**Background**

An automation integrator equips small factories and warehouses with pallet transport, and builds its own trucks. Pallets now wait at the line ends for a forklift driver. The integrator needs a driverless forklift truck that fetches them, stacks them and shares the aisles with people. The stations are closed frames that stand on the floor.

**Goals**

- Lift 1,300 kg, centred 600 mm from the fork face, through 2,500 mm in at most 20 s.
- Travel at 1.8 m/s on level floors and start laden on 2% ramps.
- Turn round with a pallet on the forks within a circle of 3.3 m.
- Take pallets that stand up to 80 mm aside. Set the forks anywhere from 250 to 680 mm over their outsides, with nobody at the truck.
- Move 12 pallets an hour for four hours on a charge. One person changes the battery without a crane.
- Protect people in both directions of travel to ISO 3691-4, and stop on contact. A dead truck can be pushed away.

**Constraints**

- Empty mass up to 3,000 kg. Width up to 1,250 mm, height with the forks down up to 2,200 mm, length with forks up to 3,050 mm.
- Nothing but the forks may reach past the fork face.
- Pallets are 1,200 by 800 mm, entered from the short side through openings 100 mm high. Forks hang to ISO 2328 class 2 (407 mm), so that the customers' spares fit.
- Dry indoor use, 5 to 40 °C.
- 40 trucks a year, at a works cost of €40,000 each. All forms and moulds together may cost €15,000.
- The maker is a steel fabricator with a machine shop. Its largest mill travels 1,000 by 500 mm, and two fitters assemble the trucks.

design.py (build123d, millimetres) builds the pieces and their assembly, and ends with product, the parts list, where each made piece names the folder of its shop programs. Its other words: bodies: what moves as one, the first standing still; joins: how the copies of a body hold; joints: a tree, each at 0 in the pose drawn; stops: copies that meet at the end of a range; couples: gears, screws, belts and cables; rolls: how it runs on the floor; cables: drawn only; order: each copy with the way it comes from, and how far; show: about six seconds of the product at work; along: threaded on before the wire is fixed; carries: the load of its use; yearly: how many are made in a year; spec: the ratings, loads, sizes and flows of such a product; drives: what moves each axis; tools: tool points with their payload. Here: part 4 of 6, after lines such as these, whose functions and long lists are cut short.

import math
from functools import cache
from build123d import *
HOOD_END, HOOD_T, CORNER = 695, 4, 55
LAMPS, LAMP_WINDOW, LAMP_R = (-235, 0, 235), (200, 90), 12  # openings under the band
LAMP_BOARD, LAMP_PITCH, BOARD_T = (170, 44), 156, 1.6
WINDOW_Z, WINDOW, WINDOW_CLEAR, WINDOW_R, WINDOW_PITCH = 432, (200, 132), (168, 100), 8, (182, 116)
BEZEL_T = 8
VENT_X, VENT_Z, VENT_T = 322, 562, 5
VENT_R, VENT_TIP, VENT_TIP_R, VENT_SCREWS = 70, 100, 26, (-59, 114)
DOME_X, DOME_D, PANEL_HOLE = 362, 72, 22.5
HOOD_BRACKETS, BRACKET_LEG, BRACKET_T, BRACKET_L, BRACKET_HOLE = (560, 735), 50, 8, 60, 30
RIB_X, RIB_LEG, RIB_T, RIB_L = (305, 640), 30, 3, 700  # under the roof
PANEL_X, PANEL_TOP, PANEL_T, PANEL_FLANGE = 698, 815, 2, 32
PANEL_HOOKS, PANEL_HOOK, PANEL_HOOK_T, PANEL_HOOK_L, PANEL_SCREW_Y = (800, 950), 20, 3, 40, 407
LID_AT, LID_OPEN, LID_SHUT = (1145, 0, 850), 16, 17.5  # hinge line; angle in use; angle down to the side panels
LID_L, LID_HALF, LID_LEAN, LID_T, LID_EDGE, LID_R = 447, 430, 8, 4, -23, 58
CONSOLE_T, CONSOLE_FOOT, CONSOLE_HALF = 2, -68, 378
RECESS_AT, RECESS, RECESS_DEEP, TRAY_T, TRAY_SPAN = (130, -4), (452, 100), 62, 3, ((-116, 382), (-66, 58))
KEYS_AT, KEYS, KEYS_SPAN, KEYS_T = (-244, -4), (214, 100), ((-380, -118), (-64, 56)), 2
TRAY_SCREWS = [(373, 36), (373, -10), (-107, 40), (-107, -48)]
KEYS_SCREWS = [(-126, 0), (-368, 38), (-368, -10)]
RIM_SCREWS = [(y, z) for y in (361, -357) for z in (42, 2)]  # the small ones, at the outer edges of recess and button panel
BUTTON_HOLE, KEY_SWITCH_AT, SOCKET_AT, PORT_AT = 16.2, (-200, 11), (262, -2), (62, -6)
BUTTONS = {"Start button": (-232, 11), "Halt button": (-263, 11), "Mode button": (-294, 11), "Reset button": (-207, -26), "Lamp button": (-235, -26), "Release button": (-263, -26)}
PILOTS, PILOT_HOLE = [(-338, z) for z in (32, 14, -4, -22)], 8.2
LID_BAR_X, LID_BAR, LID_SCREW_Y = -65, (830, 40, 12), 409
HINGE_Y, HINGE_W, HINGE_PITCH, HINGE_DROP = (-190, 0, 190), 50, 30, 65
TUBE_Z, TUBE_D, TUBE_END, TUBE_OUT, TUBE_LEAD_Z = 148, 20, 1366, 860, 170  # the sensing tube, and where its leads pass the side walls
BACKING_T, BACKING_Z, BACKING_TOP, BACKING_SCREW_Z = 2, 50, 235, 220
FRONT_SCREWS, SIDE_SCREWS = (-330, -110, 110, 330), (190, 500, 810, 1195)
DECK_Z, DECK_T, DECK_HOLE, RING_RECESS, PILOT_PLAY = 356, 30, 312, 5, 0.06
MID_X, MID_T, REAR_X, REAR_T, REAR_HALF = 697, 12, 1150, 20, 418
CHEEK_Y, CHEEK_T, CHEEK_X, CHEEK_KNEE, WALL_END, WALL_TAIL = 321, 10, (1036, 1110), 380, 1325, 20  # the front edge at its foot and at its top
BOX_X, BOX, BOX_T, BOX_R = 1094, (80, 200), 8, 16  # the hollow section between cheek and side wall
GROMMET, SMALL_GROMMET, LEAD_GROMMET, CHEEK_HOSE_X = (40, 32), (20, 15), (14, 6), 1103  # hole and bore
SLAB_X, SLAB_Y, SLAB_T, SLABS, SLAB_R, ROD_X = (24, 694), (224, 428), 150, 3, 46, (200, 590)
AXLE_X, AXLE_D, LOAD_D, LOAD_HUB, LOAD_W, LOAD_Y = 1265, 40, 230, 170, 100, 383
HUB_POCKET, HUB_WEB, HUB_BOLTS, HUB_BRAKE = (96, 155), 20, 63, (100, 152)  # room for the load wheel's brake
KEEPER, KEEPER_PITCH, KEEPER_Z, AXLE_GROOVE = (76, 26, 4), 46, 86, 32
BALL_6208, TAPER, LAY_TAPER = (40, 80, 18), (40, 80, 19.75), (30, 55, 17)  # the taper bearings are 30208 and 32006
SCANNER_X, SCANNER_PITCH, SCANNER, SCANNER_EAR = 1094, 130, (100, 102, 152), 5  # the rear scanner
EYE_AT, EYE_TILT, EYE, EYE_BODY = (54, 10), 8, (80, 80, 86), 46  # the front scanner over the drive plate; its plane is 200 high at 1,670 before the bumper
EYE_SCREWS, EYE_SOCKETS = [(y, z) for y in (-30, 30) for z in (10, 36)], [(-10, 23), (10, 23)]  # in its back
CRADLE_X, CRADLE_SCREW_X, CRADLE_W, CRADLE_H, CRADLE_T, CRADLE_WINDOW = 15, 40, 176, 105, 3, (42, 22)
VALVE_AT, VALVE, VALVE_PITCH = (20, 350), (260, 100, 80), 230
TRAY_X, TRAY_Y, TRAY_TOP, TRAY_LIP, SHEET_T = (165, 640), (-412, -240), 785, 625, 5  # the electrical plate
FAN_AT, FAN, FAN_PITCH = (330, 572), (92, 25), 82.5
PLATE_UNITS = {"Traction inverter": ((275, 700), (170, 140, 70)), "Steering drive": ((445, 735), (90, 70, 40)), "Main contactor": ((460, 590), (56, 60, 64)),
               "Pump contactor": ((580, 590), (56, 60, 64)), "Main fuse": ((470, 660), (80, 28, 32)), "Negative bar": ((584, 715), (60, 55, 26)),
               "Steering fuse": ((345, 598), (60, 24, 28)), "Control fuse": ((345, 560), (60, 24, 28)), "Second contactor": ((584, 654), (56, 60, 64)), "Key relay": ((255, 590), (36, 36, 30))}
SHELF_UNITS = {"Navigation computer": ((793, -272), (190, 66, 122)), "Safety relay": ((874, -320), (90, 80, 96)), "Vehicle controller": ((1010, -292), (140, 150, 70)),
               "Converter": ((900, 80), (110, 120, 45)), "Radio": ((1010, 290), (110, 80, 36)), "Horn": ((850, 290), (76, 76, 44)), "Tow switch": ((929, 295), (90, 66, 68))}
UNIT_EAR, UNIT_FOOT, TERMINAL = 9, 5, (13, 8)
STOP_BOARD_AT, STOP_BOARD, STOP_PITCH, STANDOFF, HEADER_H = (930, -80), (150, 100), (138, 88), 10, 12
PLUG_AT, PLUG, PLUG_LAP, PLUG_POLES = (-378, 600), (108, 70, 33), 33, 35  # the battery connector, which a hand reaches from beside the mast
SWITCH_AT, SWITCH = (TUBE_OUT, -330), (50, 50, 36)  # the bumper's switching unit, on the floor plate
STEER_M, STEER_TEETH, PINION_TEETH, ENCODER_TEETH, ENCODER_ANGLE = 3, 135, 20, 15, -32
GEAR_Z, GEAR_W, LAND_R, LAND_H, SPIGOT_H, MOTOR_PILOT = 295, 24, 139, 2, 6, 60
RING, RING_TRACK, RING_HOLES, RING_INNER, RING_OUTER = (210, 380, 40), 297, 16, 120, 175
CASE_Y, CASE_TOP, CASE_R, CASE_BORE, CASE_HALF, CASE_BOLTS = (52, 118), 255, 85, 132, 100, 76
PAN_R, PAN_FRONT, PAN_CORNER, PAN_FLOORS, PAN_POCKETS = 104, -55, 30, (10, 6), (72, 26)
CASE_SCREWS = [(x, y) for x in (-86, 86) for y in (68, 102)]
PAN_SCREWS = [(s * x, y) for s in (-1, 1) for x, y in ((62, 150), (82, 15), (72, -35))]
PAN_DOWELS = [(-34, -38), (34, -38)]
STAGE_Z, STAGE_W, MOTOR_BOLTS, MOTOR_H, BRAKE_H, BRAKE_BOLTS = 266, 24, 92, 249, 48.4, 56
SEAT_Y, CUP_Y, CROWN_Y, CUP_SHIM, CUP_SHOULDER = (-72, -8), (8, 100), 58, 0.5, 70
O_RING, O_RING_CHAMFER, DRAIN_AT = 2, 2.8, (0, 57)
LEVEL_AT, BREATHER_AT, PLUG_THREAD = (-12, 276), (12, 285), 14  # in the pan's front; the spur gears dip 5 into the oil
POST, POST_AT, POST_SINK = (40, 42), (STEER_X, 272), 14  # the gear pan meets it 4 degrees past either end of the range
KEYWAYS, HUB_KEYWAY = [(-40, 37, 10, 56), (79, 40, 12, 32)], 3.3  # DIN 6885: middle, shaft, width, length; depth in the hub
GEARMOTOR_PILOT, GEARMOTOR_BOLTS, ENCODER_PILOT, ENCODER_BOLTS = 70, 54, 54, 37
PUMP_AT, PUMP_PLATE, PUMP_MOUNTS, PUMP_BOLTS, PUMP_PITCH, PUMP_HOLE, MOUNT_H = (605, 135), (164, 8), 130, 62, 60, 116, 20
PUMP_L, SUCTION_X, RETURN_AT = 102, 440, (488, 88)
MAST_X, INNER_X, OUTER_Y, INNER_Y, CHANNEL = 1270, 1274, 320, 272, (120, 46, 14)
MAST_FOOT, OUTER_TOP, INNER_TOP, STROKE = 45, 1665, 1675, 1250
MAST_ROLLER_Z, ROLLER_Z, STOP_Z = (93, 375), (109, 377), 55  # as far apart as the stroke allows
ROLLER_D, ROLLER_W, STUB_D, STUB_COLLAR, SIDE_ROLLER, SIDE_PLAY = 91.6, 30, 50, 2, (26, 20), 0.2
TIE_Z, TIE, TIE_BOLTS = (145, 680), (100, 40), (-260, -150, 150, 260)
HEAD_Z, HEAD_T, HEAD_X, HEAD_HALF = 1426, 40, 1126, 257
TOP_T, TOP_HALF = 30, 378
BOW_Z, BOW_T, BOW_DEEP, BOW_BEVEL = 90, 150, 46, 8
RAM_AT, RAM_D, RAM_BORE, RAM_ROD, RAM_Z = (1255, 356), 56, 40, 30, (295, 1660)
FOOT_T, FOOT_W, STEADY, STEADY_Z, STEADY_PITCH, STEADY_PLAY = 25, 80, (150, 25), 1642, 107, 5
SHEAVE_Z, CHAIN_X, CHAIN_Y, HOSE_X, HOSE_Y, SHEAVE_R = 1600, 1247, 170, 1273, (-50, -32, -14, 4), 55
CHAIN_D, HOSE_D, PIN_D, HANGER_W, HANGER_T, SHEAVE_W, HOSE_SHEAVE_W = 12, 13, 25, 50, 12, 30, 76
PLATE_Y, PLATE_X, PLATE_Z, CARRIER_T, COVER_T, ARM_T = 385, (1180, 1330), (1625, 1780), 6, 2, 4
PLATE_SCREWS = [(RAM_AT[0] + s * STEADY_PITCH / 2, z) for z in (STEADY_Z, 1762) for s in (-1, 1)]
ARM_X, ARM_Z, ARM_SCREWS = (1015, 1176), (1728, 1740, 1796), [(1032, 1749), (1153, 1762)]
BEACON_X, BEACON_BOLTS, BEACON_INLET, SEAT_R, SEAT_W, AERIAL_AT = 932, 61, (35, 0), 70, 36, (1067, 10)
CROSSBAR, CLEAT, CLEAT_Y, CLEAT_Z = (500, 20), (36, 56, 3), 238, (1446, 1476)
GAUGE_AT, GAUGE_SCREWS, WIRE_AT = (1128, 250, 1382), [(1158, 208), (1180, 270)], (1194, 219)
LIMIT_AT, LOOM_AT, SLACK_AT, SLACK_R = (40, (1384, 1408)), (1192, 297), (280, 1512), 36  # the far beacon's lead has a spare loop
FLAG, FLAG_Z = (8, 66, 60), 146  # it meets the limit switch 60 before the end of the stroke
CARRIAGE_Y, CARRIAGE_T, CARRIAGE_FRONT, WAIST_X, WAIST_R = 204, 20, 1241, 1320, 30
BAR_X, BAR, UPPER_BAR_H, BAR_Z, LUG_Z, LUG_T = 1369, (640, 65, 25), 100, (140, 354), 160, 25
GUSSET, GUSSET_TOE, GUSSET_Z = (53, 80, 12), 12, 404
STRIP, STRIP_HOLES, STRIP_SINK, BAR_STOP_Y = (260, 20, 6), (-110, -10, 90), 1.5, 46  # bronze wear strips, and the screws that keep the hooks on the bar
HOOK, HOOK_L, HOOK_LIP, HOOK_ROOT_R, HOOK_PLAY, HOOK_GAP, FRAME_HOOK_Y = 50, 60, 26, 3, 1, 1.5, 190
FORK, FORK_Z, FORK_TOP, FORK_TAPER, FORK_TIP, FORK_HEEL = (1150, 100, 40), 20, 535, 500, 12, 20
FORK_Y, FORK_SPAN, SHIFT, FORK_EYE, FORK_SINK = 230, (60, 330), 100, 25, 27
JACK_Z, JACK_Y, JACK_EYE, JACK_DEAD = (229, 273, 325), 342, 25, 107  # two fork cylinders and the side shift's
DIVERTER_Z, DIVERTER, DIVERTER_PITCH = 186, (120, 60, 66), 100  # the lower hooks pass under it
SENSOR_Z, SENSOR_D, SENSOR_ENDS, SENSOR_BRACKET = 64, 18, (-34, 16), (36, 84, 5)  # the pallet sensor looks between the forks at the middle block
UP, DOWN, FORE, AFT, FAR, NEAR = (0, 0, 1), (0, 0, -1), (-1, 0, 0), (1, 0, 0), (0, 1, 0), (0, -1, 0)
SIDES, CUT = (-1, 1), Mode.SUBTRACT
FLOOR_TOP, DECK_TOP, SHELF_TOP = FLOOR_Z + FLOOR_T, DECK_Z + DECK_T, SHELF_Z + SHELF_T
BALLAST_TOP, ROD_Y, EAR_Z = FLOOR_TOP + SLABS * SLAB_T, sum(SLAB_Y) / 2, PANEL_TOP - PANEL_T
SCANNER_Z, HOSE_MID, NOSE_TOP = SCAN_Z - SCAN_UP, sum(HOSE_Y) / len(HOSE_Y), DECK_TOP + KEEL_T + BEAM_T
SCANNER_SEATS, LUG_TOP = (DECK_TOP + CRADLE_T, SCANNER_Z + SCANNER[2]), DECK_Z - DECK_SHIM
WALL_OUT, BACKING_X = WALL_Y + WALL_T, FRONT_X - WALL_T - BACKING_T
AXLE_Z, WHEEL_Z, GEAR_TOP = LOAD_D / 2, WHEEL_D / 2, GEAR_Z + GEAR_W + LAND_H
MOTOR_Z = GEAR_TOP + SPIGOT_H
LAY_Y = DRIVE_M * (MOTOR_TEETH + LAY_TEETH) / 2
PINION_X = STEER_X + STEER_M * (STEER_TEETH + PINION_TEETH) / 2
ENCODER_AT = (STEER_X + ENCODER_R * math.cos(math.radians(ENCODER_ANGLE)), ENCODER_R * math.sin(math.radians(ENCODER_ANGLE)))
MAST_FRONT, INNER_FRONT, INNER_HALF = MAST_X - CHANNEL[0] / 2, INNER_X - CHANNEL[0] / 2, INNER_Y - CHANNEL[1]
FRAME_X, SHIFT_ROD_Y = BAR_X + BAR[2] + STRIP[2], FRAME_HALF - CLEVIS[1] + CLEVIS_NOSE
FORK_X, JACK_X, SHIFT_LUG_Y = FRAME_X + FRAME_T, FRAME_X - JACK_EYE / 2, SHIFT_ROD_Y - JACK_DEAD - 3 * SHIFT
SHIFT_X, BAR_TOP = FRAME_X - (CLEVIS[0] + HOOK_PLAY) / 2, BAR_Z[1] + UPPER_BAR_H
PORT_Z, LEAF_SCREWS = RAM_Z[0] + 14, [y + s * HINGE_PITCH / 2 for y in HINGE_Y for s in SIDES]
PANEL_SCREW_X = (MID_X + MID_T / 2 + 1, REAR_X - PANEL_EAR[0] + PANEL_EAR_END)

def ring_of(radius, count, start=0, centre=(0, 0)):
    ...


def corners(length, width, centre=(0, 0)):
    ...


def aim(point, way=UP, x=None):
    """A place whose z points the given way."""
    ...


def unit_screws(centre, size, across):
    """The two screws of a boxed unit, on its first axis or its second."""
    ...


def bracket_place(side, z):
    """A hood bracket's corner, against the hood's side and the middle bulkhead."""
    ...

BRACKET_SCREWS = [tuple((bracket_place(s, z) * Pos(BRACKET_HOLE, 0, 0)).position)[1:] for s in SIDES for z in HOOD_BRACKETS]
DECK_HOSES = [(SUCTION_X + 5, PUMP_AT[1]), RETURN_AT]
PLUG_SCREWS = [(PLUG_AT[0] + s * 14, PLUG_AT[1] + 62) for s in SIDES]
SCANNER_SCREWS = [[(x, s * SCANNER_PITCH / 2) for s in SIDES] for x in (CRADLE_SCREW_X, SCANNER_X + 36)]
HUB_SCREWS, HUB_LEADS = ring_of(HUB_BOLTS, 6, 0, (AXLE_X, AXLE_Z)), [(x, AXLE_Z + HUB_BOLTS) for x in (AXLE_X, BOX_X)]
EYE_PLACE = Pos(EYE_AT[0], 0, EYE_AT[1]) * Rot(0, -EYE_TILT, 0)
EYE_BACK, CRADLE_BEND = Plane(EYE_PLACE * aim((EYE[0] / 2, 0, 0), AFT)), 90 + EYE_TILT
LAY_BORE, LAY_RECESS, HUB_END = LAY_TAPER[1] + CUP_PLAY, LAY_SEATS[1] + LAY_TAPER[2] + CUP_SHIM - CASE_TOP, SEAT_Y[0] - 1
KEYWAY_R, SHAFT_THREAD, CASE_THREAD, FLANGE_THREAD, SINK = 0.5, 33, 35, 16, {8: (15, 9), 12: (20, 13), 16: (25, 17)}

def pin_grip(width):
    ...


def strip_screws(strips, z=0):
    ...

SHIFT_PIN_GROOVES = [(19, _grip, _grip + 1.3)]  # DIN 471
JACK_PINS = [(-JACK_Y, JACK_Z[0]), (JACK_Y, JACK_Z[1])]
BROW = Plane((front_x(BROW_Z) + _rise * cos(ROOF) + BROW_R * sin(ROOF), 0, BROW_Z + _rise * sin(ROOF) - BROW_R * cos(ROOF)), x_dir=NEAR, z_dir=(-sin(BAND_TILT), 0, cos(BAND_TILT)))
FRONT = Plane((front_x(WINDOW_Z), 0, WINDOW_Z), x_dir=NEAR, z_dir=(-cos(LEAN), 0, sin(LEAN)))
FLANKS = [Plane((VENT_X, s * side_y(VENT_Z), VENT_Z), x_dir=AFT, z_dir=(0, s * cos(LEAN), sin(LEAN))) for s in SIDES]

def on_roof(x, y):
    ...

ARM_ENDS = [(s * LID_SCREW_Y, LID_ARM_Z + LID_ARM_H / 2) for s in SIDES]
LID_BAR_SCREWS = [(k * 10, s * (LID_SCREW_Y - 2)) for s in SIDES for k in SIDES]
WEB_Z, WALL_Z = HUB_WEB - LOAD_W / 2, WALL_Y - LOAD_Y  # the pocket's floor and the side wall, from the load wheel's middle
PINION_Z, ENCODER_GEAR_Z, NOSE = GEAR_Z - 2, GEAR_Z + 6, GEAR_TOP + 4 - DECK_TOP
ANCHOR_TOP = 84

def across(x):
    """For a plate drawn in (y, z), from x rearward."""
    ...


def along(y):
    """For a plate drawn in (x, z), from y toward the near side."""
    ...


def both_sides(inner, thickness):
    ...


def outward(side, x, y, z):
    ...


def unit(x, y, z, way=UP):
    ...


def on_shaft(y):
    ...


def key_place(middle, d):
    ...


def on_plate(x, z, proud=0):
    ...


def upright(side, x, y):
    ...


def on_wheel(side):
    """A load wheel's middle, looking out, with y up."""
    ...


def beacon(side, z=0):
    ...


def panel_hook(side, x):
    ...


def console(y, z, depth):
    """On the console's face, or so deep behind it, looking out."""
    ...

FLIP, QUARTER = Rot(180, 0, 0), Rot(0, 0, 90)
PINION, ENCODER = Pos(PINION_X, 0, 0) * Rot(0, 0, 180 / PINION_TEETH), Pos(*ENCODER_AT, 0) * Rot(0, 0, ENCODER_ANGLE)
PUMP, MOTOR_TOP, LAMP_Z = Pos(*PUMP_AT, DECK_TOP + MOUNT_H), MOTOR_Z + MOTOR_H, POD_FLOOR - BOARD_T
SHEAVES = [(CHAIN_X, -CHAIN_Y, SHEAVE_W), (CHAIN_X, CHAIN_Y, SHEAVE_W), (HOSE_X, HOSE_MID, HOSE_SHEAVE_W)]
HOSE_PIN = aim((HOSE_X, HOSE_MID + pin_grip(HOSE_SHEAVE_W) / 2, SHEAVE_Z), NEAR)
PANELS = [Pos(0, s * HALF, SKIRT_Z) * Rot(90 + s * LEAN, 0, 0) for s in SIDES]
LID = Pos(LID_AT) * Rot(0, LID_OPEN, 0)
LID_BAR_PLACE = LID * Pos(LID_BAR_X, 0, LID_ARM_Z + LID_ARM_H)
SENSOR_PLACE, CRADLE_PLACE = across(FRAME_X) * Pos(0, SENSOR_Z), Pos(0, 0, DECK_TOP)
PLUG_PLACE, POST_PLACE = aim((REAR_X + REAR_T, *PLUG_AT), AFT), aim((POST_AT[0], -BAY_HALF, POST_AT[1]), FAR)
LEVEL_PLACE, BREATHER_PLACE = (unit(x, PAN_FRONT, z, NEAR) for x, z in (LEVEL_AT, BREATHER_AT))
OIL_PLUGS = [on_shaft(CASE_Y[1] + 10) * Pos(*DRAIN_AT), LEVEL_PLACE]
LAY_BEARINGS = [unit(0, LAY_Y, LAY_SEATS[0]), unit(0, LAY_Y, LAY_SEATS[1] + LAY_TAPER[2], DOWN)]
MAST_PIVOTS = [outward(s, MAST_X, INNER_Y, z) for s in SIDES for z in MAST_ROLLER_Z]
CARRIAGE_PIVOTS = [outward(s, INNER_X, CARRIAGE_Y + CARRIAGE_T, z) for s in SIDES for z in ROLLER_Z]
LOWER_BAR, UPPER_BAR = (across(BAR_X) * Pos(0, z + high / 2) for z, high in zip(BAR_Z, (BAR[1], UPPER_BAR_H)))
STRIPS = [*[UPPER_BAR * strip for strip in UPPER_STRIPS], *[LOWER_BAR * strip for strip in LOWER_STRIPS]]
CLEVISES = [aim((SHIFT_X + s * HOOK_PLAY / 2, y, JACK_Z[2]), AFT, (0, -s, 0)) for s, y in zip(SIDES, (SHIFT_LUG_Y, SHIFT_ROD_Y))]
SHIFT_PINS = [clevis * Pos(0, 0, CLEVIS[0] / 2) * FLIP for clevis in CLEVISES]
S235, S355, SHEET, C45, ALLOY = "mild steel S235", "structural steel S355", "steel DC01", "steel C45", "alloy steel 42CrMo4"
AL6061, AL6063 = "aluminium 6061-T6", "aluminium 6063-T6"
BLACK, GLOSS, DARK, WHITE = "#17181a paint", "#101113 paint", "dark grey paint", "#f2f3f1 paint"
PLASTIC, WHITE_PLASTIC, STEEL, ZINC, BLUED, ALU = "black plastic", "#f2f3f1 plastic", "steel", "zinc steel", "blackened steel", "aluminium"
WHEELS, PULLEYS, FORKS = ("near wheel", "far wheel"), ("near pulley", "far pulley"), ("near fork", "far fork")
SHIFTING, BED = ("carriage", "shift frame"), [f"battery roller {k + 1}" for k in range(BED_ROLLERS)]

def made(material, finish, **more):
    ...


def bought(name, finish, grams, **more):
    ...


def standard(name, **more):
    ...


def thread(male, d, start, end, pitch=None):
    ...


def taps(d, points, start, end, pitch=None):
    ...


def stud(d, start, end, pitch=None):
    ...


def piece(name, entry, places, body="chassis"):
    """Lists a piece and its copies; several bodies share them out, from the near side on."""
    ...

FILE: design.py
piece("Load axle", made(C45, ZINC), [outward(s, AXLE_X, CHEEK_Y, AXLE_Z) for s in SIDES])
piece("Axle keeper", made(S235, ZINC), [outward(s, AXLE_X, WALL_OUT, KEEPER_Z) for s in SIDES])
piece("Keeper screw", standard("ISO4762 M8x12"), [outward(s, AXLE_X + k * KEEPER_PITCH / 2, WALL_OUT + KEEPER[2], KEEPER_Z) for s in SIDES for k in SIDES])
# These two slow the laden truck by 6.8% of g, and it takes 8.3% to tip it at full lift; the drive's brake cannot add to that, as its wheel unloads.
# All three stop it from 1.8 m/s in 1.2 m hood first and 1.7 m forks first, and hold it on 10%.
HUB_BRAKE_NAME = "spring-applied multi-disc load wheel brake 150 N m, 24 V 30 W, 100 x 152, with holes for release screws"
piece("Hub brake body", bought(HUB_BRAKE_NAME, ZINC, 3600, threads=taps(8, ring_of(HUB_BOLTS, 6), WALL_Z, WALL_Z - 15)), [on_wheel(s) for s in SIDES])
piece("Hub brake discs", bought(HUB_BRAKE_NAME, DARK, 2200, threads=taps(8, ring_of(HUB_BOLTS, 6), WEB_Z, WEB_Z + 10)), [on_wheel(s) for s in SIDES], WHEELS)
piece("Hub brake screw", standard("ISO7380 M8x20"), [outward(s, x, WALL_OUT, z) for s in SIDES for x, z in HUB_SCREWS])
piece("Disc screw", standard("ISO4762 M8x20"), [on_wheel(s) * Pos(x, y, SINK[8][1] - LOAD_W / 2) * FLIP for s in SIDES for x, y in ring_of(HUB_BOLTS, 6)], WHEELS)
piece("Brake grommet", bought("rubber grommet 14 x 6 for an 8 mm wall", "black rubber", 2, material="rubber"), [outward(s, x, WALL_OUT, z) for s in SIDES for x, z in HUB_LEADS])
piece("Lead grommet", bought("rubber grommet 14 x 6 for a 10 mm wall", "black rubber", 2, material="rubber"), [aim((BOX_X, s * CHEEK_Y, HUB_LEADS[1][1]), (0, -s, 0)) for s in SIDES])

# steering
piece("Slewing outer ring", bought("bolted crossed roller bearing 210 x 380 x 40, static 281 kN", STEEL, 11900), [unit(0, 0, GEAR_TOP)])
piece("Slewing inner ring", bought("bolted crossed roller bearing 210 x 380 x 40, static 281 kN", STEEL, 9400, threads=taps(12, ring_of(RING_INNER, RING_HOLES), 0, RING[2])), [unit(0, 0, GEAR_TOP)], "drive unit")
piece("Outer ring screw", standard("ISO4762 M12x50"), [unit(x, y, GEAR_TOP + SINK[12][1], DOWN) for x, y in ring_of(RING_OUTER, RING_HOLES)])
piece("Steering gear", made(ALLOY, BLUED), [unit(0, 0, GEAR_Z)], "drive unit")
piece("Inner ring screw", standard("ISO4762 M12x40"), [unit(x, y, GEAR_Z + SINK[12][1], DOWN) for x, y in ring_of(RING_INNER, RING_HOLES)], "drive unit")
piece("Steering motor", bought("servo gearmotor 24 V 750 W, planetary 35:1, 75 N m, with encoder", "grey paint", 8200), [Pos(PINION_X, 0, DECK_TOP)])
piece("Steering motor shaft", bought("servo gearmotor 24 V 750 W, planetary 35:1, 75 N m, with encoder", STEEL, 600), [PINION * Pos(0, 0, DECK_TOP)], "steering pinion")
piece("Steering pinion", made(ALLOY, BLUED), [PINION * Pos(0, 0, PINION_Z)], "steering pinion")
piece("Pinion circlip", bought("shaft circlip DIN 471 22 x 1.2", BLUED, 2), [PINION * Pos(0, 0, PINION_Z - 1.2)], "steering pinion")
piece("Steering motor screw", standard("ISO4762 M8x30"), [Pos(x, y, DECK_TOP + 12) for x, y in ring_of(GEARMOTOR_BOLTS, 4, 45, (PINION_X, 0))])
piece("Angle encoder", bought("absolute safety angle encoder, multiturn, two channels, PL d, 24 V, CAN", ALU, 420), [ENCODER * Pos(0, 0, DECK_TOP)])
piece("Angle encoder shaft", bought("absolute safety angle encoder, multiturn, two channels, PL d, 24 V, CAN", STEEL, 100), [ENCODER * Pos(0, 0, DECK_TOP)], "encoder gear")
piece("Encoder gear", made("acetal (POM)", "white plastic"), [ENCODER * Pos(0, 0, ENCODER_GEAR_Z)], "encoder gear")
piece("Encoder circlip", bought("shaft circlip DIN 471 10 x 1", BLUED, 0.4), [ENCODER * Pos(0, 0, ENCODER_GEAR_Z - 1)], "encoder gear")
piece("Angle encoder screw", standard("ISO4762 M5x16"), [Pos(x, y, DECK_TOP + 5) for x, y in ring_of(ENCODER_BOLTS, 3, ENCODER_ANGLE, ENCODER_AT)])
piece("Steering stop", made(S355, ZINC), [POST_PLACE])
piece("Steering stop screw", standard("ISO4762 M12x40"), [POST_PLACE * Pos(0, 0, POST[1] - POST_SINK)])

# traction
piece("Traction stator", bought("induction traction motor 24 V 2.6 kW, 3000 rpm, 8.3 N m, with shaft seal", "dark grey paint", 17000, threads=taps(6, ring_of(BRAKE_BOLTS, 3, 60), MOTOR_H, MOTOR_H - 15)), [unit(0, 0, MOTOR_Z)], "drive unit")
piece("Traction rotor", bought("induction traction motor 24 V 2.6 kW, 3000 rpm, 8.3 N m, with shaft seal", STEEL, 9000), [unit(0, 0, MOTOR_Z) * QUARTER], "rotor")
piece("Motor pinion", made(ALLOY, BLUED), [unit(0, 0, STAGE_Z) * QUARTER], "rotor")
piece("Motor circlip", bought("shaft circlip DIN 471 16 x 1", BLUED, 0.7), [unit(0, 0, STAGE_Z - 1)], "rotor")
piece("Motor screw", standard("ISO4762 M8x30"), [unit(x, y, MOTOR_Z + 14) for x, y in ring_of(MOTOR_BOLTS, 4, 45)], "drive unit")
piece("Brake body", bought("spring-applied brake 16 N m, 24 V, bore 20, 128 x 48.4", ZINC, 2340, threads=taps(4, ring_of(36, 2, 90), BRAKE_H, BRAKE_H - 10)), [unit(0, 0, MOTOR_TOP)], "drive unit")
piece("Brake disc", bought("spring-applied brake 16 N m, 24 V, bore 20, 128 x 48.4", DARK, 255), [unit(0, 0, MOTOR_TOP) * QUARTER], "rotor")
piece("Brake screw", standard("ISO4762 M6x60"), [unit(x, y, MOTOR_TOP + BRAKE_H) for x, y in ring_of(BRAKE_BOLTS, 3, 60)], "drive unit")
piece("Motor encoder", bought("hollow-shaft safety encoder 1024 lines, two outputs, PL d, 24 V", ALU, 180), [unit(0, 0, MOTOR_TOP + BRAKE_H)], "drive unit")
piece("Motor encoder screw", standard("ISO4762 M4x10"), [unit(x, y, MOTOR_TOP + BRAKE_H + 3) for x, y in ring_of(36, 2, 90)], "drive unit")
piece("Gear case", made("ductile iron", DARK), [unit(0, LAY_Y, WHEEL_Z, NEAR)], "drive unit")
piece("Gear pan", made(S355, DARK, threads=[thread(False, 10, (x, PAN_FRONT, z - CASE_TOP), (x, PAN_FRONT + PLUG_THREAD, z - CASE_TOP), 1) for x, z in (LEVEL_AT, BREATHER_AT)]), [unit(0, 0, CASE_TOP)], "drive unit")
piece("Bearing snout", made(C45, BLUED), [on_shaft(0)], "drive unit")
piece("Bearing cover", made(C45, BLUED, threads=taps(10, [DRAIN_AT], CASE_Y[1] + 10, CASE_Y[1] - 4, 1)), [on_shaft(0)], "drive unit")
piece("Snout screw", standard("ISO4762 M8x20"), [on_shaft(CASE_Y[0] - 8) * Pos(x, y) * FLIP for x, y in ring_of(CASE_BOLTS, 6)], "drive unit")
piece("Cover screw", standard("ISO4762 M8x20"), [on_shaft(CASE_Y[1] + 10) * Pos(x, y) for x, y in ring_of(CASE_BOLTS, 6)], "drive unit")
piece("Case screw", standard("ISO4762 M16x55"), [unit(x, y, GEAR_Z - SINK[16][1]) for x, y in CASE_SCREWS], "drive unit")
piece("Pan screw", standard("ISO4762 M10x60"), [unit(x, y, CASE_TOP, DOWN) for x, y in PAN_SCREWS], "drive unit")
piece("Pan dowel", standard("ISO2338 8x30"), [unit(x, y, GEAR_Z - 20) for x, y in PAN_DOWELS], "drive unit")
piece("Shaft seal", bought("rotary shaft seal 40 x 62 x 7, type AS, nbr", "black rubber", 27.1, material="rubber"), [on_shaft(-6)], "drive unit")
piece("Taper cup", bought("taper roller bearing 30208, 40 x 80 x 19.75", STEEL, 140), [on_shaft(CUP_Y[0]), on_shaft(CUP_Y[1] + TAPER[2]) * FLIP], "drive unit")
piece("Taper cone", bought("taper roller bearing 30208, 40 x 80 x 19.75", STEEL, 280), [on_shaft(CUP_Y[0]), on_shaft(CUP_Y[1] + TAPER[2]) * FLIP], "drive wheel")
piece("Cup shim", bought("housing shim 70 x 80 x 0.5", STEEL, 5), [on_shaft(CUP_Y[0] - CUP_SHIM), on_shaft(CUP_Y[1] + TAPER[2])], "drive unit")
piece("Case seal", standard("ORING 132x2"), [on_shaft(CASE_Y[0] + 0.85), on_shaft(CASE_Y[1] - 0.85)], "drive unit")
piece("Plug ring", bought("flat sealing ring DIN 7603 10 x 14 x 1, copper, for M10", "copper", 0.64), OIL_PLUGS, "drive unit")
piece("Oil plug", bought("screw plug DIN908 M10x1, steel, hexagon socket 5", ZINC, 7.3, threads=stud(10, -1.5, -8, 1)), [place * Pos(0, 0, 1) for place in OIL_PLUGS], "drive unit")
piece("Breather", bought("gearbox breather valve M10x1 with baffle", "brass", 16, threads=stud(10, 0, -8, 1)), [BREATHER_PLACE], "drive unit")
piece("Wheel shaft", made(ALLOY, STEEL), [on_shaft(0)], "drive wheel")
piece("Hub key", bought("parallel key DIN6885 A 10 x 8 x 56, steel C45", STEEL, 34), [key_place(*KEYWAYS[0][:2])], "drive wheel")
piece("Crown key", bought("parallel key DIN6885 A 12 x 8 x 32, steel C45", STEEL, 22), [key_place(*KEYWAYS[1][:2])], "drive wheel")
piece("Crown wheel", bought("spiral bevel gear set 7:41, module 3, hardened and lapped", STEEL, 1600), [on_shaft(0)], "drive wheel")
piece("Bevel pinion", bought("spiral bevel gear set 7:41, module 3, hardened and lapped", STEEL, 650), [unit(0, LAY_Y, 0) * QUARTER], "lay shaft")
piece("Lay bearing outer", bought("taper roller bearing 32006, 30 x 55 x 17", STEEL, 55), LAY_BEARINGS, "drive unit")
piece("Lay bearing inner", bought("taper roller bearing 32006, 30 x 55 x 17", STEEL, 115), LAY_BEARINGS, "lay shaft")
piece("Lay shim", bought("housing shim 48 x 55 x 0.5", STEEL, 2), [place * Pos(0, 0, -CUP_SHIM) for place in LAY_BEARINGS], "drive unit")  # the lower sets the cone distance, the upper the preload
piece("Lay gear", made(ALLOY, BLUED), [unit(0, LAY_Y, STAGE_Z) * QUARTER], "lay shaft")
piece("Lay circlip", bought("shaft circlip DIN 471 20 x 1.2", BLUED, 1.3), [unit(0, LAY_Y, STAGE_Z + STAGE_W)], "lay shaft")
piece("Drive hub", made(C45, DARK), [on_shaft(0)], "drive wheel")
piece("Drive tyre", bought("polyurethane press-on tyre 250 x 82 x 190, 1900 kg", "#b8642a plastic", 3900), [on_shaft(0)], "drive wheel")
piece("Hub washer", bought("heavy washer M16, 50 x 6, zinc steel", ZINC, 82), [on_shaft(HUB_END) * FLIP], "drive wheel")
piece("Hub screw", standard("ISO4762 M16x35"), [on_shaft(HUB_END - 6) * FLIP], "drive wheel")

# hydraulics
piece("Pump mount", bought("rubber buffer mount 30 x 20 M8, stud 20 mm and tapped hole", "black rubber", 45, threads=taps(8, [(0, 0)], MOUNT_H, MOUNT_H - 9) + stud(8, 0, -20)), [Pos(x, y, DECK_TOP) for x, y in corners(PUMP_MOUNTS, PUMP_MOUNTS, PUMP_AT)])
piece("Pump plate", made(S235, BLACK), [PUMP])
piece("Pump motor", bought("pump motor 24 V 3 kW, S3 15%", "dark grey paint", 16000, threads=taps(8, ring_of(PUMP_BOLTS, 4), 0, 16)), [PUMP * Pos(0, 0, PUMP_PLATE[1])])
piece("Gear pump", bought("hydraulic gear pump 4 cm3, 180 bar", ALU, 2200), [PUMP])
piece("Pump motor screw", standard("ISO4762 M8x20"), [PUMP * Pos(x, y) * FLIP for x, y in ring_of(PUMP_BOLTS, 4)])
piece("Pump screw", standard("ISO4762 M8x110"), [PUMP * Pos(x, y, -PUMP_L) * FLIP for x, y in corners(PUMP_PITCH, PUMP_PITCH)[::3]])
piece("Mount screw", standard("ISO4762 M8x16"), [PUMP * Pos(x, y, PUMP_PLATE[1]) for x, y in corners(PUMP_MOUNTS, PUMP_MOUNTS)])
piece("Oil tank", bought("steel hydraulic tank 8 l with return filter and filler, filled", "grey paint", 10500), [Pos(sum(ROD_X) / 2, ROD_Y, BALLAST_TOP)])
piece("Valve block", bought("valve block 24 V: check, relief 160 bar, proportional flow regulator, lift, proportional lowering and 4/3 valves", ALU, 7000), [aim((REAR_X, *VALVE_AT), FORE)])
piece("Valve screw", standard("ISO4762 M8x100"), [aim((REAR_X - VALVE[2], VALVE_AT[0] + s * VALVE_PITCH / 2, VALVE_AT[1] + 30), FORE) for s in SIDES])

# electrics
piece("Electrical plate", made(S235, ZINC), [Pos(0, 0, BALLAST_TOP)])
piece("Traction inverter", bought("traction inverter 24 V 375 A, CAN, with precharge, safe torque off and safe brake output", PLASTIC, 1700), [on_plate(*PLATE_UNITS["Traction inverter"][0])])
piece("Steering drive", bought("servo drive 24 V 60 A, CAN, with safe torque off", ALU, 450), [on_plate(*PLATE_UNITS["Steering drive"][0])])
piece("Main contactor", bought("DC contactor 24 V 400 A, coil 12 W, with suppressor and mirror contact", PLASTIC, 640), [on_plate(*PLATE_UNITS["Main contactor"][0])])
piece("Second contactor", bought("DC contactor 24 V 400 A, coil 12 W, with suppressor and mirror contact", PLASTIC, 640), [on_plate(*PLATE_UNITS["Second contactor"][0])])
piece("Key relay", bought("relay 24 V 40 A with coil diode, in its holder", PLASTIC, 60), [on_plate(*PLATE_UNITS["Key relay"][0])])
piece("Pump contactor", bought("DC contactor 24 V 200 A, coil 12 W", PLASTIC, 560), [on_plate(*PLATE_UNITS["Pump contactor"][0])])
piece("Main fuse", bought("bolted fuse 250 A in its holder", PLASTIC, 140), [on_plate(*PLATE_UNITS["Main fuse"][0])])
piece("Negative bar", bought("insulated busbar 400 A with four studs", PLASTIC, 260), [on_plate(*PLATE_UNITS["Negative bar"][0])])
piece("Steering fuse", bought("bolted fuse 80 A in its holder", PLASTIC, 70), [on_plate(*PLATE_UNITS["Steering fuse"][0])])
piece("Control fuse", bought("blade fuse 20 A in its holder", PLASTIC, 40), [on_plate(*PLATE_UNITS["Control fuse"][0])])
piece("Plate unit screw", standard("ISO4762 M5x10"), [on_plate(x, z, UNIT_FOOT) for centre, size in PLATE_UNITS.values() for x, z in unit_screws(centre, size, False)])
piece("Battery socket", bought("battery connector 350 A, two poles, keyed", "red plastic", 230), [PLUG_PLACE])
piece("Battery plug", bought("battery connector 350 A, two poles, keyed", "red plastic", 230), [PLUG_PLACE * Rot(0, 0, 180)])
piece("Battery socket screw", standard("ISO4762 M5x40"), [aim((REAR_X + REAR_T + PLUG[2], y, z), AFT) for y, z in PLUG_SCREWS])
piece("Bulkhead grommet", bought(f"rubber grommet {GROMMET[0]} x {GROMMET[1]} for a {REAR_T} mm wall", "black rubber", 14, material="rubber"), [aim((REAR_X, s * y, z), FORE) for s in SIDES for y, z in ((LOOM_AT[1], SHELF_TOP + 28), (RAM_AT[1], PORT_Z))])
piece("Cheek grommet", bought(f"rubber grommet {GROMMET[0]} x {GROMMET[1]} for a {CHEEK_T} mm wall", "black rubber", 14, material="rubber"), [outward(s, CHEEK_HOSE_X, CHEEK_Y + CHEEK_T, PORT_Z + 2) for s in SIDES])
piece("Deck grommet", bought(f"rubber grommet {GROMMET[0]} x {GROMMET[1]} for a {DECK_T} mm wall", "black rubber", 14, material="rubber"), [Pos(*at, DECK_TOP) for at in DECK_HOSES])
piece("Fan", bought("cooling fan 92 mm, 24 V 3 W", PLASTIC, 100), [aim((FAN_AT[0], TRAY_Y[0], FAN_AT[1]), FAR)])
piece("Fan screw", standard("ISO4762 M4x30"), [aim((x, TRAY_Y[0] + FAN[1], z), FAR) for x, z in corners(FAN_PITCH, FAN_PITCH, FAN_AT)])
piece("Navigation computer", bought("navigation computer 24 V 20 W, Ethernet and CAN", "#a9b1b3 paint", 1300), [Pos(*SHELF_UNITS["Navigation computer"][0], SHELF_TOP)])
piece("Safety relay", bought("programmable safety relay 24 V, PL e, with safe speed and position monitor, five force-guided paths of 8 A, feedback loop and reset", "#1f6b3a plastic", 600), [Pos(*SHELF_UNITS["Safety relay"][0], SHELF_TOP)])
piece("Vehicle controller", bought("vehicle controller 24 V, CAN, 32 inputs and outputs", PLASTIC, 900), [Pos(*SHELF_UNITS["Vehicle controller"][0], SHELF_TOP)])
piece("Converter", bought("isolated DC converter 24 V to 24 V, 350 W", ALU, 900), [Pos(*SHELF_UNITS["Converter"][0], SHELF_TOP)])
piece("Radio", bought("wireless client 24 V 5 W", PLASTIC, 300), [Pos(*SHELF_UNITS["Radio"][0], SHELF_TOP)])
piece("Horn", bought("warning horn 24 V 10 W", PLASTIC, 240), [Pos(*SHELF_UNITS["Horn"][0], SHELF_TOP)])
piece("Tow switch", bought("boxed key switch 24 V 10 A, four changeover poles with suppressors, and 2 NC", PLASTIC, 320), [Pos(*SHELF_UNITS["Tow switch"][0], SHELF_TOP)])
piece("Shelf unit screw", standard("ISO4762 M5x10"), [Pos(x, y, SHELF_TOP + UNIT_FOOT) for centre, size in SHELF_UNITS.values() for x, y in unit_screws(centre, size, True)])
piece("Board standoff", bought("brass board pillar M3, 10 high", "brass", 2, threads=taps(3, [(0, 0)], STANDOFF, STANDOFF - 6) + stud(3, 0, -6)), [Pos(x, y, SHELF_TOP) for x, y in corners(*STOP_PITCH, STOP_BOARD_AT)])
piece("Stop board", made("FR4", "green"), [Pos(*STOP_BOARD_AT, SHELF_TOP + STANDOFF)])
piece("Board screw", standard("ISO7045 M3x6"), [Pos(x, y, SHELF_TOP + STANDOFF + BOARD_T) for x, y in corners(*STOP_PITCH, STOP_BOARD_AT)])
piece("Bumper switch", bought("switching unit for a four-wire safety contact strip, 24 V, closed-circuit monitoring, two channels, PL d", PLASTIC, 90), [Pos(*SWITCH_AT, FLOOR_TOP)])
piece("Bumper switch screw", standard("ISO4762 M5x10"), [Pos(x, y, FLOOR_TOP + UNIT_FOOT) for x, y in unit_screws(SWITCH_AT, SWITCH, False)])
piece("Tube grommet", bought("rubber grommet 14 x 6 for an 8 mm wall", "black rubber", 2, material="rubber"), [outward(s, TUBE_OUT, WALL_OUT, TUBE_LEAD_Z) for s in SIDES])
piece("Scanner cradle", made(SHEET, BLACK), [CRADLE_PLACE])

piece("Front scanner", bought("compact safety laser scanner 24 V 5 W, 3 m, with switched field sets", "#1a1b1d plastic", 600,
                              threads=[thread(False, 5, (EYE[0] / 2, y, z), (EYE[0] / 2 - 9, y, z)) for y, z in EYE_SCREWS]), [CRADLE_PLACE * EYE_PLACE])
piece("Cradle screw", standard("ISO4762 M5x10"), [CRADLE_PLACE * EYE_BACK.location * Pos(y, z, CRADLE_T) for y, z in EYE_SCREWS])
piece("Rear scanner", bought("safety laser scanner 24 V 8 W, 4 m, with switched field sets, head down", "#2b2b2b plastic", 1200), [Pos(SCANNER_X, 0, SCANNER_Z) * Rot(0, 0, 180)])  # it looks under mast, carriage and load
piece("Scanner screw", standard("ISO4762 M6x16"), [Pos(x, y, z) for pair, z in zip(SCANNER_SCREWS, SCANNER_SEATS) for x, y in pair])

# outer mast
piece("Outer upright", made(S355, BLACK), [upright(s, MAST_X, OUTER_Y) for s in SIDES])
piece("Mast tie", made(S355, BLACK), [across(MAST_FRONT - TIE[1]) * Pos(0, z) for z in TIE_Z])
piece("Head tie", made(S355, BLACK), [Pos(0, 0, HEAD_Z)])
piece("Cylinder foot", made(S355, BLACK), [Pos(RAM_AT[0], s * RAM_AT[1], RAM_Z[0] - FOOT_T) * Rot(0, 0, 90 - 90 * s) for s in SIDES])
piece("Cylinder steady", made(S355, BLACK), [Pos(RAM_AT[0], s * RAM_AT[1], STEADY_Z - STEADY[1] / 2) * Rot(0, 0, 90 - 90 * s) for s in SIDES])
piece("Head grommet", bought(f"rubber grommet {SMALL_GROMMET[0]} x {SMALL_GROMMET[1]} for a {HEAD_T} mm wall", "black rubber", 8, material="rubber"), [Pos(LOOM_AT[0], s * LOOM_AT[1], HEAD_Z + HEAD_T) for s in SIDES])
piece("Mast bolt", standard("ISO4762 M16x55"), [aim((REAR_X, y, z), FORE) for y in TIE_BOLTS for z in TIE_Z])
piece("Lift barrel", bought("single-acting lift cylinder 40/30 x 1250, 180 bar, with burst valve", GLOSS, 13500, threads=taps(12, [(0, 0)], 0, 19)), [Pos(RAM_AT[0], s * RAM_AT[1], RAM_Z[0]) for s in SIDES])
piece("Lift rod", bought("single-acting lift cylinder 40/30 x 1250, 180 bar, with burst valve", "chrome", 7700, threads=taps(12, [(0, 0)], INNER_TOP - RAM_Z[0], INNER_TOP - RAM_Z[0] - 26)), [Pos(RAM_AT[0], s * RAM_AT[1], RAM_Z[0]) for s in SIDES], "inner mast")
piece("Barrel screw", standard("ISO4762 M12x40"), [aim((RAM_AT[0], s * RAM_AT[1], RAM_Z[0] - FOOT_T), DOWN) for s in SIDES])
piece("Rod screw", standard("ISO4762 M12x50"), [Pos(RAM_AT[0], s * RAM_AT[1], INNER_TOP + TOP_T) for s in SIDES], "inner mast")
piece("Mast anchor", bought("leaf chain anchor bolt M16 for BL534", ZINC, 170, threads=stud(16, ANCHOR_TOP - 22, -22)), [Pos(CHAIN_X - SHEAVE_R, s * CHAIN_Y, HEAD_Z) for s in SIDES])
piece("Mast anchor nut", standard("ISO4032 M16"), [aim((CHAIN_X - SHEAVE_R, s * CHAIN_Y, z), way) for z, way in ((HEAD_Z + HEAD_T, UP), (HEAD_Z, DOWN)) for s in SIDES])
piece("Beacon carrier", made(S355, BLACK), both_sides(PLATE_Y, CARRIER_T))
piece("Carrier cover", made(S235, BLACK), both_sides(PLATE_Y + CARRIER_T, COVER_T))
piece("Carrier screw", standard("ISO7380 M6x20", finish=ZINC), [outward(s, x, PLATE_Y + CARRIER_T + COVER_T, z) for s in SIDES for x, z in PLATE_SCREWS[:2]])
piece("Carrier cover screw", standard("ISO7380 M6x8", finish=ZINC), [outward(s, x, PLATE_Y + CARRIER_T + COVER_T, z) for s in SIDES for x, z in PLATE_SCREWS[2:]])
piece("Beacon arm", made(S355, BLACK), both_sides(PLATE_Y + CARRIER_T, ARM_T))
piece("Beacon seat", made(S355, BLACK), [beacon(s, -ARM_T) for s in SIDES])
piece("Arm screw", standard("ISO7380 M6x10", finish=ZINC), [outward(s, x, PLATE_Y + CARRIER_T + ARM_T, z) for s in SIDES for x, z in ARM_SCREWS])
piece("Amber beacon base", bought("flashing LED beacon 24 V 6 W, amber", PLASTIC, 260, threads=taps(12, [BEACON_INLET], 0, 6, 1.5)), [beacon(-1)])
piece("Amber beacon lens", bought("flashing LED beacon 24 V 6 W, amber", "#f07a12 plastic", 110), [beacon(-1)])
piece("Red beacon base", bought("flashing LED beacon 24 V 6 W, red", PLASTIC, 260, threads=taps(12, [BEACON_INLET], 0, 6, 1.5)), [beacon(1)])
piece("Red beacon lens", bought("flashing LED beacon 24 V 6 W, red", "#c4121c plastic", 110), [beacon(1)])
piece("Beacon screw", standard("ISO7380 M6x16", finish=ZINC), [beacon(s, 4) * Pos(x, y) for s in SIDES for x, y in ring_of(BEACON_BOLTS, 3, 60)])
piece("Beacon nut", standard("ISO7040 M6"), [beacon(s, -ARM_T) * Pos(x, y) * FLIP for s in SIDES for x, y in ring_of(BEACON_BOLTS, 3, 60)])
piece("Beacon gland", bought("cable gland M12 x 1.5, nickel-plated brass", "chrome", 14, threads=stud(12, 0, -8, 1.5)), [beacon(s, -ARM_T) * Pos(*BEACON_INLET) * FLIP for s in SIDES])
piece("Aerial", bought("whip aerial 160 mm with M5 stud", PLASTIC, 20, threads=stud(5, 0, -ARM_T - 7)), [beacon(1) * Pos(AERIAL_AT[0] - BEACON_X, AERIAL_AT[1])])
piece("Aerial nut", standard("ISO7040 M5"), [beacon(1, -ARM_T) * Pos(AERIAL_AT[0] - BEACON_X, AERIAL_AT[1]) * FLIP])
piece("Crossbar", made(AL6061, ALU), [across(HEAD_X) * Pos(0, CLEAT_Z[1])])
piece("Crossbar cleat", made("aluminium 5052-H32", ALU), [across(HEAD_X - CLEAT[2]) * Pos(-CLEAT_Y, 0)])
piece("Dark cleat", made("aluminium 5052-H32", "black anodised aluminium", folder="crossbar_cleat"), [across(HEAD_X - CLEAT[2]) * Pos(CLEAT_Y, 0)])
piece("Cleat screw", standard("ISO7380 M5x12", finish=ZINC), [aim((HEAD_X - CLEAT[2], s * CLEAT_Y, z), FORE) for s in SIDES for z in CLEAT_Z])
piece("Height gauge", bought("draw-wire safety encoder 2000 mm, two channels, PL d, 24 V", PLASTIC, 650), [Pos(GAUGE_AT)])
piece("Gauge screw", standard("ISO4762 M6x20"), [aim((x, y, HEAD_Z - 8), DOWN) for x, y in GAUGE_SCREWS])
piece("Limit switch", bought("inductive limit switch 24 V, NC, range 8 mm", PLASTIC, 70), [outward(-1, MAST_X + LIMIT_AT[0], OUTER_Y, 0)])
piece("Limit screw", standard("ISO4762 M4x30"), [outward(-1, MAST_X + LIMIT_AT[0], OUTER_Y + 22, z) for z in LIMIT_AT[1]])

# inner mast
piece("Near inner upright", made(S355, BLACK), [upright(-1, INNER_X, INNER_Y)], "inner mast")
piece("Far inner upright", made(S355, BLACK), [upright(1, INNER_X, INNER_Y)], "inner mast")
piece("Limit flag", made(S235, BLACK), [Pos(INNER_X + CHANNEL[0] / 2, 4 - OUTER_Y, FLAG_Z)], "inner mast")
piece("Bow tie", made(S355, BLACK), [Pos(0, 0, BOW_Z)], "inner mast")
piece("Top tie", made(S355, BLACK), [Pos(0, 0, INNER_TOP)], "inner mast")
piece("Pulley hanger", made(S355, BLACK), [along(y + k * (w + HANGER_T + 2) / 2 + HANGER_T / 2) * Pos(x, SHEAVE_Z) for x, y, w in SHEAVES for k in SIDES], "inner mast")
ROLLER_NAME = "combined mast roller 91.6 x 30, with welding pivot and adjustable side roller, static 100 kN and 20 kN"
piece("Mast stub", bought(ROLLER_NAME, STEEL, 540, material=S355), MAST_PIVOTS, "inner mast")
piece("Mast roller", bought(ROLLER_NAME, STEEL, 1050), [pivot * Pos(0, 0, STUB_COLLAR) for pivot in MAST_PIVOTS], "inner mast")
piece("Mast side roller", bought(ROLLER_NAME, STEEL, 70), MAST_PIVOTS, "inner mast")
piece("Carriage stop", standard("ISO4762 M10x12"), [aim((INNER_X, s * (INNER_Y - CHANNEL[2]), STOP_Z), (0, -s, 0)) for s in SIDES], "inner mast")
piece("Chain pulley", made(C45, BLUED), [outward(s, CHAIN_X, CHAIN_Y, SHEAVE_Z) for s in SIDES], PULLEYS)
piece("Pulley bush", bought("wrapped composite bush 25 x 28 x 30", "bronze", 28), [outward(s, CHAIN_X, CHAIN_Y - SHEAVE_W / 2, SHEAVE_Z) for s in SIDES], PULLEYS)
piece("Chain pin", made(ALLOY, STEEL), [outward(s, CHAIN_X, CHAIN_Y - pin_grip(SHEAVE_W) / 2, SHEAVE_Z) for s in SIDES], "inner mast")
piece("Hose pulley", made("acetal (POM)", PLASTIC), [aim((HOSE_X, HOSE_MID, SHEAVE_Z), FAR)], "hose pulley")
piece("Hose pin", made("brass C360", "brass"), [HOSE_PIN], "inner mast")
piece("Pin circlip", bought("shaft circlip DIN 471 25 x 1.2", BLUED, 2), [*[outward(s, CHAIN_X, CHAIN_Y + pin_grip(SHEAVE_W) / 2, SHEAVE_Z) for s in SIDES], HOSE_PIN * Pos(0, 0, pin_grip(HOSE_SHEAVE_W))], "inner mast")

# carriage and forks
piece("Roller plate", made(S355, BLACK), both_sides(CARRIAGE_Y, CARRIAGE_T), "carriage")
piece("Lower bar", made(S355, BLACK), [LOWER_BAR], "carriage")
piece("Upper bar", made(S355, BLACK), [UPPER_BAR], "carriage")
piece("Bar gusset", made(S355, BLACK), [aim((BAR_X, s * CARRIAGE_Y, GUSSET_Z + GUSSET[2] * (s > 0)), (0, 0, -s)) for s in SIDES], "carriage")
piece("Wear strip", bought("self-lubricating wear strip 260 x 20 x 6, bronze with graphite plugs, for three M5", "bronze", 235), STRIPS, "carriage")
piece("Strip screw", standard("ISO10642 M5x12"), strip_screws(STRIPS, STRIP[2] - STRIP_SINK), "carriage")
piece("Bar stop", standard("ISO4762 M12x20"), [Pos(BAR_X + BAR[2] / 2, s * BAR_STOP_Y, BAR_TOP) for s in SIDES], "carriage")
piece("Chain lug", made(S355, BLACK), [Pos(CHAIN_X + SHEAVE_R, s * CHAIN_Y, LUG_Z) for s in SIDES], "carriage")
piece("Shift lug", made(S355, BLACK), CLEVISES, SHIFTING)
piece("Carriage stub", bought(ROLLER_NAME, STEEL, 540, material=S355), CARRIAGE_PIVOTS, "carriage")
piece("Carriage roller", bought(ROLLER_NAME, STEEL, 1050), [pivot * Pos(0, 0, STUB_COLLAR) for pivot in CARRIAGE_PIVOTS], "carriage")
piece("Carriage side roller", bought(ROLLER_NAME, STEEL, 70), CARRIAGE_PIVOTS, "carriage")
piece("Carriage anchor", bought("leaf chain anchor bolt M16 for BL534", ZINC, 170, threads=stud(16, ANCHOR_TOP - 22, -22)), [Pos(CHAIN_X + SHEAVE_R, s * CHAIN_Y, LUG_Z - 4) for s in SIDES], "carriage")
piece("Carriage anchor nut", standard("ISO4032 M16"), [aim((CHAIN_X + SHEAVE_R, s * CHAIN_Y, z), way) for z, way in ((LUG_Z + LUG_T, UP), (LUG_Z, DOWN)) for s in SIDES], "carriage")
piece("Diverter", bought("diverter valve 24 V, three coils, with locking valves, reliefs of 140 and 40 bar, and CAN junction box", ALU, 2700), [aim((BAR_X, 0, DIVERTER_Z), FORE)], "carriage")
piece("Diverter screw", standard("ISO4762 M8x80"), [aim((BAR_X - DIVERTER[2], s * DIVERTER_PITCH / 2, DIVERTER_Z), FORE) for s in SIDES], "carriage")
piece("Shift frame", made(S355, BLACK), [across(FRAME_X)], "shift frame")
piece("Frame hook", made(S355, BLACK, folder="hook"), [Pos(FRAME_X, s * FRAME_HOOK_Y, BAR_TOP + STRIP[2]) for s in SIDES], "shift frame")
piece("Lower hook", made(S355, BLACK), [Pos(FRAME_X, s * FRAME_HOOK_Y, BAR_Z[0] - HOOK_GAP) * FLIP for s in SIDES], "shift frame")
piece("Sensor bracket", made(S355, BLACK), [SENSOR_PLACE * Pos(0, 0, -SENSOR_BRACKET[2])], "shift frame")
piece("Pallet sensor", bought("laser proximity sensor M18 x 1, 50 long, 24 V, range 300 mm", "chrome", 60, threads=stud(SENSOR_D, *SENSOR_ENDS, 1)), [SENSOR_PLACE], "shift frame")
piece("Sensor nut", bought("sensor nut M18 x 1", ZINC, 7, threads=taps(SENSOR_D, [(0, 0)], 0, 4, 1)), [SENSOR_PLACE * Pos(0, 0, -SENSOR_BRACKET[2]) * FLIP, SENSOR_PLACE], "shift frame")
piece("Shift barrel", bought("double-acting side shift cylinder 45/20 x 200, eyes of 20, 180 bar, with stroke sensor", GLOSS, 2600), [aim((SHIFT_X, SHIFT_LUG_Y, JACK_Z[2]), FAR)], "carriage")
piece("Shift rod", bought("double-acting side shift cylinder 45/20 x 200, eyes of 20, 180 bar, with stroke sensor", "chrome", 1000), [aim((SHIFT_X, SHIFT_ROD_Y, JACK_Z[2]), FAR)], "shift frame")
piece("Shift pin", made(ALLOY, STEEL), SHIFT_PINS, SHIFTING)
piece("Shift circlip", bought("shaft circlip DIN 471 20 x 1.2", BLUED, 1.3), [pin * Pos(0, 0, SHIFT_PIN_GROOVES[0][1]) for pin in SHIFT_PINS], SHIFTING)
piece("Fork barrel", bought("double-acting fork positioner cylinder 32/20 x 270, eyes for M12, 180 bar, with port block and stroke sensor", GLOSS, 2000), [outward(s, JACK_X, -JACK_Y, JACK_Z[s < 0]) for s in SIDES], "shift frame")
piece("Fork rod", bought("double-acting fork positioner cylinder 32/20 x 270, eyes for M12, 180 bar, with port block and stroke sensor", "chrome", 1050, threads=[thread(False, 12, (JACK_EYE / 2, 0, 0), (-JACK_EYE / 2, 0, 0))]), [outward(s, JACK_X, FORK_Y - FORK_EYE, JACK_Z[s < 0]) for s in SIDES], FORKS)
piece("Eye screw", standard("ISO4762 M12x45"), [aim((FRAME_X - JACK_EYE, y, z), FORE) for y, z in JACK_PINS], "shift frame")
piece("Fork", bought("forged fork ISO 2328 class 2A, 100 x 40 x 1150, 1000 kg at 600, drilled for a positioner, with tip photocell 24 V", BLACK, 47500, material=ALLOY), [along(s * FORK_Y + FORK[1] / 2) * Pos(FORK_X, 0) for s in SIDES], FORKS)
piece("Fork sleeve", bought("steel spacer sleeve 13 x 24 x 25", ZINC, 62), [aim((FRAME_X, s * (FORK_Y - FORK_EYE), JACK_Z[s < 0]), AFT) for s in SIDES], FORKS)
piece("Fork screw", standard("ISO10642 M12x80"), [aim((FORK_X + FORK[2] - 0.06, s * (FORK_Y - FORK_EYE), JACK_Z[s < 0]), AFT) for s in SIDES], FORKS)

# bumpers
piece("Front backing", made(SHEET, ZINC), [across(BACKING_X)])
piece("Side backing", made(SHEET, ZINC), both_sides(WALL_OUT, BACKING_T))
piece("Front bumper", made("foam", "#1c1c1e rubber"), [Pos()])
piece("Near bumper", made("foam", "#1c1c1e rubber"), [Pos()])
piece("Far bumper", made("foam", "#1c1c1e rubber"), [Pos()])
piece("Front backing screw", standard("ISO7380 M6x10"), [aim((BACKING_X, y, BACKING_SCREW_Z), FORE) for y in FRONT_SCREWS])
piece("Side backing screw", standard("ISO7380 M6x10"), [outward(s, x, WALL_OUT + BACKING_T, BACKING_SCREW_Z) for s in SIDES for x in SIDE_SCREWS])

# hood and side panels
piece("Hood", made("ABS", WHITE_PLASTIC), [Pos()])
piece("Hood bracket", made(AL6061, ALU), [bracket_place(s, z) for s in SIDES for z in HOOD_BRACKETS])
piece("Roof rib", made(AL6063, ALU), [on_roof(x, 0) * aim((0, 0, -HOOD_T), FAR) for x in RIB_X])
piece("Hood screw", standard("ISO4762 M6x20"), [aim((MID_X + MID_T, y, z), AFT) for y, z in BRACKET_SCREWS])
piece("Light band", made("PC", "#dc2c06 plastic"), [BROW.location])
piece("Lamp pod", made("PA12", WHITE_PLASTIC), [BROW.location * Pos(u, 0) for u in LAMPS])
piece("Lamp board", made("FR4", "white"), [BROW.location * Pos(u, 0, LAMP_Z) for u in LAMPS])
piece("Lamp screw", standard("TAPPING 2.9x9.5"), [BROW.location * Pos(u + s * LAMP_PITCH / 2, 0, LAMP_Z) * FLIP for u in LAMPS for s in SIDES])
piece("Window frame", made("aluminium 5052-H32", BLACK), [FRONT.location])
piece("Window screw", standard("ISO7380 M5x20", finish=ZINC), [FRONT.location * Pos(u, v, BEZEL_T) for u, v in corners(*WINDOW_PITCH)])
piece("Window nut", standard("ISO7040 M5"), [FRONT.location * Pos(u, v, -HOOD_T) * FLIP for u, v in corners(*WINDOW_PITCH)])
piece("Vent", made("PA12", WHITE), [flank.location for flank in FLANKS])
piece("Vent screw", standard("ISO7380 M4x16"), [flank.location * Pos(u, 0, VENT_T) for flank in FLANKS for u in VENT_SCREWS])
piece("Vent nut", standard("ISO10511 M4"), [flank.location * Pos(u, 0, -HOOD_T) * FLIP for flank in FLANKS for u in VENT_SCREWS])
piece("Stop button body", bought("emergency stop button 22 mm, 72 mm palm dome, 2 NC", PLASTIC, 60, threads=stud(22, 0, -16, 1.5)), [on_roof(DOME_X, 0)])
piece("Stop button dome", bought("emergency stop button 22 mm, 72 mm palm dome, 2 NC", "#d8141c plastic", 40), [on_roof(DOME_X, 0)])
piece("Stop button nut", bought("panel nut M22 x 1.5", PLASTIC, 4, threads=taps(22, [(0, 0)], 0, 6, 1.5)), [on_roof(DOME_X, 0) * Pos(0, 0, -HOOD_T) * FLIP])
piece("Near panel", made(SHEET, WHITE), [PANELS[0]])
piece("Far panel", made(SHEET, WHITE), [PANELS[1]])
piece("Panel hook", made(S235, WHITE), [panel_hook(s, x) for s in SIDES for x in PANEL_HOOKS])
piece("Panel screw", standard("ISO7380 M5x12"), [Pos(x, s * PANEL_SCREW_Y, PANEL_TOP) for s in SIDES for x in PANEL_SCREW_X])

# console lid
piece("Console cover", made("ABS", WHITE_PLASTIC), [LID], "lid")
piece("Console frame", made(SHEET, BLACK), [LID * across(-LID_L)], "lid")
piece("Recess tray", made("ABS", WHITE_PLASTIC), [LID * across(CONSOLE_T - LID_L)], "lid")
piece("Button panel", made("aluminium 5052-H32", WHITE), [LID * across(CONSOLE_T - LID_L)], "lid")
piece("Console screw", standard("ISO7380 M4x12", finish=ZINC), [console(y, z, 0) for y, z in (*TRAY_SCREWS, *KEYS_SCREWS, *ARM_ENDS)], "lid")
piece("Console nut", standard("ISO10511 M4"), [console(y, z, CONSOLE_T + t) * FLIP for points, t in ((TRAY_SCREWS, TRAY_T), (KEYS_SCREWS, KEYS_T)) for y, z in points], "lid")
piece("Rim screw", standard("ISO7380 M3x10", finish=ZINC), [console(y, z, 0) for y, z in RIM_SCREWS], "lid")
piece("Rim nut", standard("ISO10511 M3"), [console(y, z, CONSOLE_T + (TRAY_T if y > 0 else KEYS_T)) * FLIP for y, z in RIM_SCREWS], "lid")
piece("Near lid arm", made(AL6063, ALU), [LID], "lid")
piece("Far lid arm", made(AL6063, ALU), [LID], "lid")
piece("Lid bar", made(AL6061, ALU), [LID_BAR_PLACE], "lid")
piece("Lid bar screw", standard("ISO7380 M5x20"), [LID_BAR_PLACE * Pos(x, y, LID_BAR[2]) for x, y in LID_BAR_SCREWS], "lid")
piece("Hinge fixed leaf", bought("one-way torque hinge 15 N m with end stop", DARK, 190), [Pos(LID_AT) * Pos(0, y, 0) for y in HINGE_Y])
piece("Hinge moving leaf", bought("one-way torque hinge 15 N m with end stop", DARK, 160), [Pos(LID_AT) * Pos(0, y, 0) for y in HINGE_Y], "lid")
piece("Leaf screw", standard("ISO7380 M6x16"), [LID_BAR_PLACE * Pos(0, y, -5) * FLIP for y in LEAF_SCREWS], "lid")
piece("Hinge screw", standard("ISO4762 M6x20"), [aim((LID_AT[0], y, LID_AT[2] - HINGE_DROP), FORE) for y in LEAF_SCREWS])
piece("Start button", bought("square lit push button 16 mm, 24 V, green", "#1f9a3a plastic", 12, threads=stud(16, 0, -14, 1)), [console(*BUTTONS["Start button"], CONSOLE_T)], "lid")
piece("Halt button", bought("square lit push button 16 mm, 24 V, red", "#d8283c plastic", 12, threads=stud(16, 0, -14, 1)), [console(*BUTTONS["Halt button"], CONSOLE_T)], "lid")
piece("Mode button", bought("square lit push button 16 mm, 24 V, grey", "#56666c plastic", 12, threads=stud(16, 0, -14, 1)), [console(*BUTTONS["Mode button"], CONSOLE_T)], "lid")
piece("Reset button", bought("square lit push button 16 mm, 24 V, amber", "#e8901c plastic", 12, threads=stud(16, 0, -14, 1)), [console(*BUTTONS["Reset button"], CONSOLE_T)], "lid")
piece("Lamp button", bought("square lit push button 16 mm, 24 V, white", "#d8dce0 plastic", 12, threads=stud(16, 0, -14, 1)), [console(*BUTTONS["Lamp button"], CONSOLE_T)], "lid")
piece("Release button", bought("square lit push button 16 mm, 24 V, green", "#4f7a4a plastic", 12, threads=stud(16, 0, -14, 1)), [console(*BUTTONS["Release button"], CONSOLE_T)], "lid")
piece("Key switch", bought("panel key switch 16 mm, 2 positions, 1 NO", "chrome", 30, threads=stud(16, 0, -14, 1)), [console(*KEY_SWITCH_AT, CONSOLE_T)], "lid")
piece("Service port", bought("round service socket 16 mm with cap", "chrome", 45, threads=stud(16, 0, -14, 1)), [console(*PORT_AT, CONSOLE_T + RECESS_DEEP)], "lid")
piece("Button nut", bought("panel nut M16 x 1", PLASTIC, 2, threads=taps(16, [(0, 0)], 0, 4, 1)), [*[console(y, z, CONSOLE_T + KEYS_T) * FLIP for y, z in (*BUTTONS.values(), KEY_SWITCH_AT)], console(*PORT_AT, CONSOLE_T + RECESS_DEEP + TRAY_T) * FLIP], "lid")
piece("Pilot lamp", bought("square pilot lamp 8 mm, LED, 24 V", "#c9d2c9 plastic", 3, threads=stud(8, 0, -12, 0.75)), [console(y, z, CONSOLE_T) for y, z in PILOTS], "lid")
piece("Pilot nut", bought("panel nut M8 x 0.75", ZINC, 1, threads=taps(8, [(0, 0)], 0, 2.5, 0.75)), [console(y, z, CONSOLE_T + KEYS_T) * FLIP for y, z in PILOTS], "lid")
